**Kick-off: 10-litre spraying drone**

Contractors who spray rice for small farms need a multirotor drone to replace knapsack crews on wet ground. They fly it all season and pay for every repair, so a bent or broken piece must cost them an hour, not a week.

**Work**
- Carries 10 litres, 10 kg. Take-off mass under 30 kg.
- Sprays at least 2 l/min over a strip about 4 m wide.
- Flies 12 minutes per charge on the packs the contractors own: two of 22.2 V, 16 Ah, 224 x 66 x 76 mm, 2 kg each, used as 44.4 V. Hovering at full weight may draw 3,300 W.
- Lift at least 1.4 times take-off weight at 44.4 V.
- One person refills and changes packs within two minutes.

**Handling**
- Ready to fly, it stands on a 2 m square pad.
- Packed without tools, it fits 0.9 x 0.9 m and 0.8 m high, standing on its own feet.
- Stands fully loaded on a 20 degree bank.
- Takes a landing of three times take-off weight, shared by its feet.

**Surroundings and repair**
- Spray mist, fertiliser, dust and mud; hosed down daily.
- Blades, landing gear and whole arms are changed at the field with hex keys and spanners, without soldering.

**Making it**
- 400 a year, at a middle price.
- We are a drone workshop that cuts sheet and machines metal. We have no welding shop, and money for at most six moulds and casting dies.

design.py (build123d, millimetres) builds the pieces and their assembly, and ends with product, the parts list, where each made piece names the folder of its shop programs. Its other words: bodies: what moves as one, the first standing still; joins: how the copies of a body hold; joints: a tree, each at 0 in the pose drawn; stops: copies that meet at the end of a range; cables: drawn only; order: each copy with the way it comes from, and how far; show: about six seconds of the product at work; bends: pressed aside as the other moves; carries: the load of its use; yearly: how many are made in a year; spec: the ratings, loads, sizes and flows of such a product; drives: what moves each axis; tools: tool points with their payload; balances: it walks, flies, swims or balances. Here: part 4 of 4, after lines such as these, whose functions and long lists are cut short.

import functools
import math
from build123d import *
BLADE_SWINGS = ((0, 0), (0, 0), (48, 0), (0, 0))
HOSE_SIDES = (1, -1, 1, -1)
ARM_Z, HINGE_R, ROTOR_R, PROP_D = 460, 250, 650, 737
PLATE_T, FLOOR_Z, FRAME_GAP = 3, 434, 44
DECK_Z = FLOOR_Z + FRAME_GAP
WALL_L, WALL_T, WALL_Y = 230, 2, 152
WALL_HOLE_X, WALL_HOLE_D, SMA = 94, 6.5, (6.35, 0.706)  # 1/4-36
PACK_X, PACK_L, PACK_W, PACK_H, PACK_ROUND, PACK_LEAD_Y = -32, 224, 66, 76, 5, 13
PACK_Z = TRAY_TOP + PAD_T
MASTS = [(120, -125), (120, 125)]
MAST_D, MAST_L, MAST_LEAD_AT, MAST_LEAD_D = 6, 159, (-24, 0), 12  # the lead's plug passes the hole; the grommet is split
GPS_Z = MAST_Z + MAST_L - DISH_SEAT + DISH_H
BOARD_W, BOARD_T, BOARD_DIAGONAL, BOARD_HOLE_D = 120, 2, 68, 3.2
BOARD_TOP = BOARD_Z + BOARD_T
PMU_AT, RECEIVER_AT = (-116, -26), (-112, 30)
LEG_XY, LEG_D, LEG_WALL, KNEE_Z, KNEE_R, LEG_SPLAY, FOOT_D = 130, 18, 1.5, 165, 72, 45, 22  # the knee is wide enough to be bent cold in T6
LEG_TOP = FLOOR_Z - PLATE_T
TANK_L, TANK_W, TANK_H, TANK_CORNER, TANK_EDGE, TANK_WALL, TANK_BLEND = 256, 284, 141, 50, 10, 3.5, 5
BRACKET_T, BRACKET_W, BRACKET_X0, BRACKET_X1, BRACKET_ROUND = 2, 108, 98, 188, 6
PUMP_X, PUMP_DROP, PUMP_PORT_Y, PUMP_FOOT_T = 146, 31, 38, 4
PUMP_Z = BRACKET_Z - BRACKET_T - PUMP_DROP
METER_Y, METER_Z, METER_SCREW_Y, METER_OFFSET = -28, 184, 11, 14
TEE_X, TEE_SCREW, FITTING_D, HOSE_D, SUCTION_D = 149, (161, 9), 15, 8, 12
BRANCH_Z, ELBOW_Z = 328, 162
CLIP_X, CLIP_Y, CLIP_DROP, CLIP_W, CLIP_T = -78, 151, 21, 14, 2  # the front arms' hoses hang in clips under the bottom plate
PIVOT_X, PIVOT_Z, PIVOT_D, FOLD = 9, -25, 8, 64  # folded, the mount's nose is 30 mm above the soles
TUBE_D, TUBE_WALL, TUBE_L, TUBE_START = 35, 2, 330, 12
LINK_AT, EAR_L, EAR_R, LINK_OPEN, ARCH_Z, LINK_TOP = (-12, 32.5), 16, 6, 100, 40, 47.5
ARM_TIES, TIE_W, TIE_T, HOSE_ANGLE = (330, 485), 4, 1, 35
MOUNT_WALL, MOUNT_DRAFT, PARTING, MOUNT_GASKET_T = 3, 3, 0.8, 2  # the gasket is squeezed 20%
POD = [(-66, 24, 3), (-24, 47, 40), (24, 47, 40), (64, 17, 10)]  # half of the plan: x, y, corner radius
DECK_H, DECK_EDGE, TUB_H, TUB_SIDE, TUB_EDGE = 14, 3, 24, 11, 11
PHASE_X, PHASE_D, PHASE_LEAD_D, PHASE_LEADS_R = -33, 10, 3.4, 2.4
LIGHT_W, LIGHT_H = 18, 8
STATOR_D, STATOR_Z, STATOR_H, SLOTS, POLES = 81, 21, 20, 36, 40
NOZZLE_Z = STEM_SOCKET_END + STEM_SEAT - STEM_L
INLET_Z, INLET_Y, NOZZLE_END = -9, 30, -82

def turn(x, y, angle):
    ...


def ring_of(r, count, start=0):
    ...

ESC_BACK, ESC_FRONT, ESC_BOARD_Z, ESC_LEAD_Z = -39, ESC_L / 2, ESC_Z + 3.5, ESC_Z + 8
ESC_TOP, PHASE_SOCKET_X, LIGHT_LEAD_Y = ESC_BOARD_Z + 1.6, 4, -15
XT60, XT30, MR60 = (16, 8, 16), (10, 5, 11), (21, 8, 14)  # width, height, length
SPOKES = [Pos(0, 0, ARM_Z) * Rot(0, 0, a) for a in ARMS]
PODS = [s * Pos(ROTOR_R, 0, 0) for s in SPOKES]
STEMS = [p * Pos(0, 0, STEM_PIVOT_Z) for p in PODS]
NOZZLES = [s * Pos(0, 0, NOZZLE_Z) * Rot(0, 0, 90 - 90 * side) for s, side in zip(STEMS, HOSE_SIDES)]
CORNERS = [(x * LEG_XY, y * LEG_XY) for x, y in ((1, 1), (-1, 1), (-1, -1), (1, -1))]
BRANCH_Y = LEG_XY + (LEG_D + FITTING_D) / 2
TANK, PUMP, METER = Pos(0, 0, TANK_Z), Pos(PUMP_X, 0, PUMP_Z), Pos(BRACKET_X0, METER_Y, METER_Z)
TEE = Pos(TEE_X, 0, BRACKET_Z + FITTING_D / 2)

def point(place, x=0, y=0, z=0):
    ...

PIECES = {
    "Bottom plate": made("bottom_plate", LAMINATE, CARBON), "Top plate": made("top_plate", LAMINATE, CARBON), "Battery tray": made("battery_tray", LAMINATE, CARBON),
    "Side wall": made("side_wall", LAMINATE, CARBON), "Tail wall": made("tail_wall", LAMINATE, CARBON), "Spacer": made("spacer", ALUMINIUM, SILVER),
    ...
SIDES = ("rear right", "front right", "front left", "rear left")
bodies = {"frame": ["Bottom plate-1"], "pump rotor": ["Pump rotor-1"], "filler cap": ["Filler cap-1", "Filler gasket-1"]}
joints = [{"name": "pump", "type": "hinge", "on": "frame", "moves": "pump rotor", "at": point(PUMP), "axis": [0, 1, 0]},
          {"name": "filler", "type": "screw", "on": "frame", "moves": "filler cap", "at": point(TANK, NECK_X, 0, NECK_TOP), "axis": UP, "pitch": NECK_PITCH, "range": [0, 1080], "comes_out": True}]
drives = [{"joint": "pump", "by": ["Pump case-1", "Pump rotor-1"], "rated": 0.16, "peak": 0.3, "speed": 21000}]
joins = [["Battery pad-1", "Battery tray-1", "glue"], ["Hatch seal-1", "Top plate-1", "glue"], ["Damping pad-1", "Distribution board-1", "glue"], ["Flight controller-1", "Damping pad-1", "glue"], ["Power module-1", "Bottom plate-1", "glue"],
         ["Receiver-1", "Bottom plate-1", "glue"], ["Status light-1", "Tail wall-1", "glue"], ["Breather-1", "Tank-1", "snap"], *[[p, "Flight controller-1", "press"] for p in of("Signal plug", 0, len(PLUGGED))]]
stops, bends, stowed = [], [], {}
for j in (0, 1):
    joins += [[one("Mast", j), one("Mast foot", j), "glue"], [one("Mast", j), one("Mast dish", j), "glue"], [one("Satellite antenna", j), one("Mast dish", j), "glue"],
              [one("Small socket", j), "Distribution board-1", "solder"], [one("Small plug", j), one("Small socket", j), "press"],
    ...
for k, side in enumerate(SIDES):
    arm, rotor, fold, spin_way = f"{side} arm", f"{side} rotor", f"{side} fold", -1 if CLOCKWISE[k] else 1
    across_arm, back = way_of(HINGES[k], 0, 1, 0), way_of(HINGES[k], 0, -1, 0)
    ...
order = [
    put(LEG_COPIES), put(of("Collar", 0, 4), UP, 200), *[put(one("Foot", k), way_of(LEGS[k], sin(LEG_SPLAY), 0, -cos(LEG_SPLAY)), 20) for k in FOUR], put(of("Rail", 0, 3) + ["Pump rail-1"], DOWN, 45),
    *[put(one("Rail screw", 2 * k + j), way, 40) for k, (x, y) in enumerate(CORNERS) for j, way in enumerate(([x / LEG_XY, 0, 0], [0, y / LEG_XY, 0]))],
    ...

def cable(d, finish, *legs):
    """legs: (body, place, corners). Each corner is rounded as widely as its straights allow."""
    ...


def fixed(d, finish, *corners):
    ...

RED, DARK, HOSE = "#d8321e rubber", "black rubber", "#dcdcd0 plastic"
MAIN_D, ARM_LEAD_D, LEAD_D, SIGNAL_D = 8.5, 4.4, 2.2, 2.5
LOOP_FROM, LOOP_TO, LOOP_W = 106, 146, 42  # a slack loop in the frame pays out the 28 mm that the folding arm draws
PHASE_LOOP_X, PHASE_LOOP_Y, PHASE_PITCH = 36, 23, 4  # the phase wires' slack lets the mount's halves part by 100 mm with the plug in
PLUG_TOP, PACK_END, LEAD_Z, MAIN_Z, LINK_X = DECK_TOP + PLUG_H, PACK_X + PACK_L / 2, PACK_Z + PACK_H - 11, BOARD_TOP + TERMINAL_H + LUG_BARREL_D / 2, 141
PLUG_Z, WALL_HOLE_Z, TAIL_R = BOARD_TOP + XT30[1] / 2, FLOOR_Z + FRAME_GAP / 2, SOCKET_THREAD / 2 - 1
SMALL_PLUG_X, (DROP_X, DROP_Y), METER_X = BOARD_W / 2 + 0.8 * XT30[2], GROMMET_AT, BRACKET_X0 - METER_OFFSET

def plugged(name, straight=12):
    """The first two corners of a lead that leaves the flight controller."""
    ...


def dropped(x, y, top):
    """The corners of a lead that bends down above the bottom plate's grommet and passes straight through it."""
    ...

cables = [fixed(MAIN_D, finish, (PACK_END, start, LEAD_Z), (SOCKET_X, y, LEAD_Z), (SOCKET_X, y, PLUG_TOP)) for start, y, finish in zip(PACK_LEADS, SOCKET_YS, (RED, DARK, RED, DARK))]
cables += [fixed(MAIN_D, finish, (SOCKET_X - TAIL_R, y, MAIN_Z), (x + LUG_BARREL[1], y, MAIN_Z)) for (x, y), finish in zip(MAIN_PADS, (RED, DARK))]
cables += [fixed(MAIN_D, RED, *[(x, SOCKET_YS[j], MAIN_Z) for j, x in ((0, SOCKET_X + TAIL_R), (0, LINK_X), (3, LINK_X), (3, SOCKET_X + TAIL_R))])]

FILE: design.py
for s, finish, mast_lead in ((-1, RED, "left mast"), (1, DARK, "right mast")):
    cables += [
        fixed(LEAD_D, "#f2f2ee rubber", (PACK_END, s * PACK_W / 2, LEAD_Z), (PACK_END + 3.5, s * PACK_W / 2, LEAD_Z - 6), (PACK_END + 3.5, s * PACK_W / 2, PACK_Z + 44)),
        fixed(LEAD_D, finish, (SMALL_PLUG_X, 2.5 * s, PLUG_Z), (82, 2.5 * s, PLUG_Z), (104, -34 + 2 * s, 438), *dropped(-2, 2 * s, 448), (165, -72 + 2 * s, 280), (PUMP_X + 3 * s, -84, PUMP_Z), (PUMP_X + 3 * s, -62, PUMP_Z)),
        fixed(LEAD_D, finish, (-SMALL_PLUG_X, -2.5 * s, PLUG_Z), (-79, -2.5 * s, PLUG_Z), (-82, PMU_AT[1] - 1.5 * s, FLOOR_Z + 7), (PMU_AT[0] + 21, PMU_AT[1] - 1.5 * s, FLOOR_Z + 7)),
        fixed(3, DARK, *plugged(mast_lead, 18), (0, s * 72, 467), (55, s * 106, 464),
              *[(MASTS[0][0] + x, s * MASTS[1][1], z) for x, z in ((MAST_LEAD_AT[0], 464), (MAST_LEAD_AT[0], DECK_Z - 2), (MAST_LEAD_AT[0], 505), (-5, 545), (-5, GPS_Z - 40), (-34, GPS_Z - 14), (-34, GPS_Z))])]
cables += [
    fixed(SIGNAL_D, DARK, *plugged("power", 20), (-82, PMU_AT[1] + 8.5, FLOOR_Z + 7), (PMU_AT[0] + 21, PMU_AT[1] + 8.5, FLOOR_Z + 7)),
    fixed(SIGNAL_D, DARK, *plugged("receiver", 20), (-78, RECEIVER_AT[1] - 7.5, FLOOR_Z + 6.5), (RECEIVER_AT[0] + 22, RECEIVER_AT[1] - 7.5, FLOOR_Z + 6.5)),
    fixed(2, DARK, (RECEIVER_AT[0] + 22, RECEIVER_AT[1], FLOOR_Z + 6.5), (-76, RECEIVER_AT[1], FLOOR_Z + 6.5), (-66, 24, 472), (56, -58, 472), (100, -WALL_HOLE_X, WALL_HOLE_Z), (WALL_Y - 7, -WALL_HOLE_X, WALL_HOLE_Z)),
    fixed(SIGNAL_D, DARK, *plugged("status"), (66, 9, 469), (66, 68, 469), (105, WALL_HOLE_X, WALL_HOLE_Z), (WALL_Y + 1, WALL_HOLE_X, WALL_HOLE_Z)),
    fixed(LEAD_D, DARK, *plugged("pump", 36), (96, -10, 445), (122, -42, 447), *dropped(2, 2, 449), (169, -70, 280), (PUMP_X, -84, PUMP_Z + 5), (PUMP_X, -62, PUMP_Z + 5)),
    fixed(LEAD_D, DARK, *plugged("meter", 28), (88, -14, 444), (118, -47, 446), *dropped(2, -2, 450), (169, -78, 275), (140, -85, 240), (METER_X, -62, 225), (METER_X, METER_Y, 222), (METER_X, METER_Y, METER_Z + 16)),
    fixed(SUCTION_D, HOSE, (18, 0, ELBOW_Z), (65, 0, ELBOW_Z), (71, PUMP_PORT_Y, PUMP_Z), (PUMP_X - 30, PUMP_PORT_Y, PUMP_Z)),
    fixed(HOSE_D, HOSE, (PUMP_X + 43, PUMP_PORT_Y, PUMP_Z - 12), (PUMP_X + 43, PUMP_PORT_Y, 162), (135, 66, 158), (METER_X, 56, METER_Z), (METER_X, METER_Y + 21, METER_Z)),
    fixed(HOSE_D, HOSE, (METER_X, METER_Y - 21, METER_Z), (METER_X, -92, METER_Z), (165, -85, 186), (218, -48, 228), *[(x, 0, TEE.position.Z) for x in (218, BRACKET_X1, TEE_X + 15)])]
cables += [fixed(HOSE_D, HOSE, (TEE_X, s * 14, TEE.position.Z), (TEE_X, s * 95, TEE.position.Z), (160, s * 142, 272), (LEG_XY, s * BRANCH_Y, 302), (LEG_XY, s * BRANCH_Y, BRANCH_Z + 9)) for s in (1, -1)]
for k, (side, s) in enumerate(zip(SIDES, HOSE_SIDES)):
    arm, spoke, flank, rear = f"{side} arm", SPOKES[k], math.copysign(1, CORNERS[k][1]), CORNERS[k][0] > 0
    plug_x, plug_z = BOARD_DIAGONAL + 0.8 * XT60[2], BOARD_TOP + XT60[1] / 2 - ARM_Z
    loop = lambda by, z: [(x + u * by, s * (y + by), z) for x, y, u in ((LOOP_FROM, 0, -1), (LOOP_FROM, LOOP_W, -1), (LOOP_TO, LOOP_W, 1), (LOOP_TO, 0, 1))]
    for y, finish in ((1, RED), (-1, DARK)):
        cables.append(cable(ARM_LEAD_D, finish, ("frame", spoke, [(plug_x, 3.6 * y, plug_z), *loop(3 * y * s, plug_z), (185, 3 * y, -3), (222, 3 * y, -3)]),
                            (arm, spoke, [(290, 3 * y, -3), (550, 3 * y, -3)]), (arm, PODS[k], [(-58, 5 * y, -8), (ESC_BACK, 9.6 * y, ESC_LEAD_Z)])))
    cables.append(cable(SIGNAL_D, DARK, ("frame", Location(), plugged(f"arm {k + 1}", 10)), ("frame", spoke, [(66, 0, -3), *loop(0, -5), (185, 0, 1), (222, 0, 1)]), (arm, spoke, [(290, 0, 1), (550, 0, 1)]),
                        (arm, PODS[k], [(-58, 0, -8), (ESC_BACK, 0, ESC_LEAD_Z - 1)])))
    for j, (x, y) in zip((1, -1, 0), ring_of(PHASE_LEADS_R, 3)):
        by, low = j * PHASE_PITCH, ESC_TOP + MR60[1] / 2
        cables.append(cable(PHASE_LEAD_D, DARK, (arm, PODS[k], [(PHASE_SOCKET_X + 0.8 * MR60[2], by, low), (PHASE_LOOP_X - by, by, low), (PHASE_LOOP_X - by, PHASE_LOOP_Y - by, -1), (-12, PHASE_LOOP_Y - by, -1),
                                                              *[(PHASE_X + x, y, z) for z in (-1, DECK_H - MOUNT_WALL - 1, STATOR_Z - 3)]])))
    cables.append(cable(LEAD_D, DARK, (arm, PODS[k], [(ESC_FRONT, LIGHT_LEAD_Y, ESC_LEAD_Z), (40, LIGHT_LEAD_Y, ESC_LEAD_Z), (44, -3, -LIGHT_H / 2), (POD[-1][0] - 8, -3, -LIGHT_H / 2)])))
    outlet, clip = (LEG_XY + (1 if rear else -1) * FITTING_D / 2, flank * BRANCH_Y), (flank * CLIP_Y, LEG_TOP - CLIP_DROP)
    feed = [(*outlet, BRANCH_Z + 35)] + ([(*outlet, 392), (160, flank * 197, 412)] if rear else [(*outlet, 394), (75, flank * 150, 426), (10, flank * 150, 419), (CLIP_X + 35, *clip), (CLIP_X - 18, *clip), (-150, flank * 190, 412)])
    under = turn(0, -(TUBE_D + HOSE_D) / 2, s * HOSE_ANGLE)
    cables.append(cable(HOSE_D, HOSE, ("frame", Location(), feed), (arm, spoke, [(292, 26 * s, -36), (ARM_TIES[0] - 10, *under), (ARM_TIES[1] + 10, *under), (545, 17 * s, -27), (615, 24 * s, -38), (690, 28 * s, -42)]),
                        (f"{side} stem", STEMS[k], [(52, 45 * s, -70), (0, 72 * s, NOZZLE_Z + INLET_Z), (0, (INLET_Y - 10) * s, NOZZLE_Z + INLET_Z)])))

working = {f"{side} rotor": 1440 for side in SIDES}
product = {
    "name": "Four-rotor crop-spraying drone, 10 litres",
    "yearly": 400,
    "pieces": PIECES, "bodies": bodies, "joins": joins, "joints": joints, "stops": stops, "bends": bends, "drives": drives, "cables": cables, "order": order,
    "balances": True,
    "tools": [{"on": "Tank-1", "at": point(TANK, 0, 0, TANK_H / 3), "payload_kg": 10}],
    "carries": [{"on": ["Tank-1"], "newtons": 100}],
    "spec": {"grams": 17000, "volts": 44.4, "watts": 3300, "run_hours": 0.2,  # 13 kg net and 4 kg of packs
             "flows": [{"of": "water", "bar": 0.02, "in": point(TANK, 0, 0, TANK_H / 2), "out": [14, 0, ELBOW_Z], "bore": 4},
                       {"of": "water", "bar": 3.5, "in": point(PUMP, -26, PUMP_PORT_Y, 0), "out": point(PUMP, 43, PUMP_PORT_Y, -9), "bore": 4},
                       *[{"of": "water", "bar": 3.5, "in": point(n, 0, INLET_Y - 13, INLET_Z), "out": point(n, 0, 0, NOZZLE_END - 19.2), "bore": 1} for n in NOZZLES]]},
    "show": [
        {"move": {"front left blade 1": -BLADE_SWINGS[2][0]}, "seconds": 0.4},
        {"move": {**working, "pump": 2160}, "seconds": 3, "steady": True},
        {"move": {name: value + working.get(name, 0) for name, value in stowed.items()}, "seconds": 1.2},
        {"move": {f"{side} link": LINK_OPEN for side in SIDES}, "seconds": 0.4},
        {"move": {f"{side} fold": FOLD for side in SIDES}, "seconds": 1.2}],
}
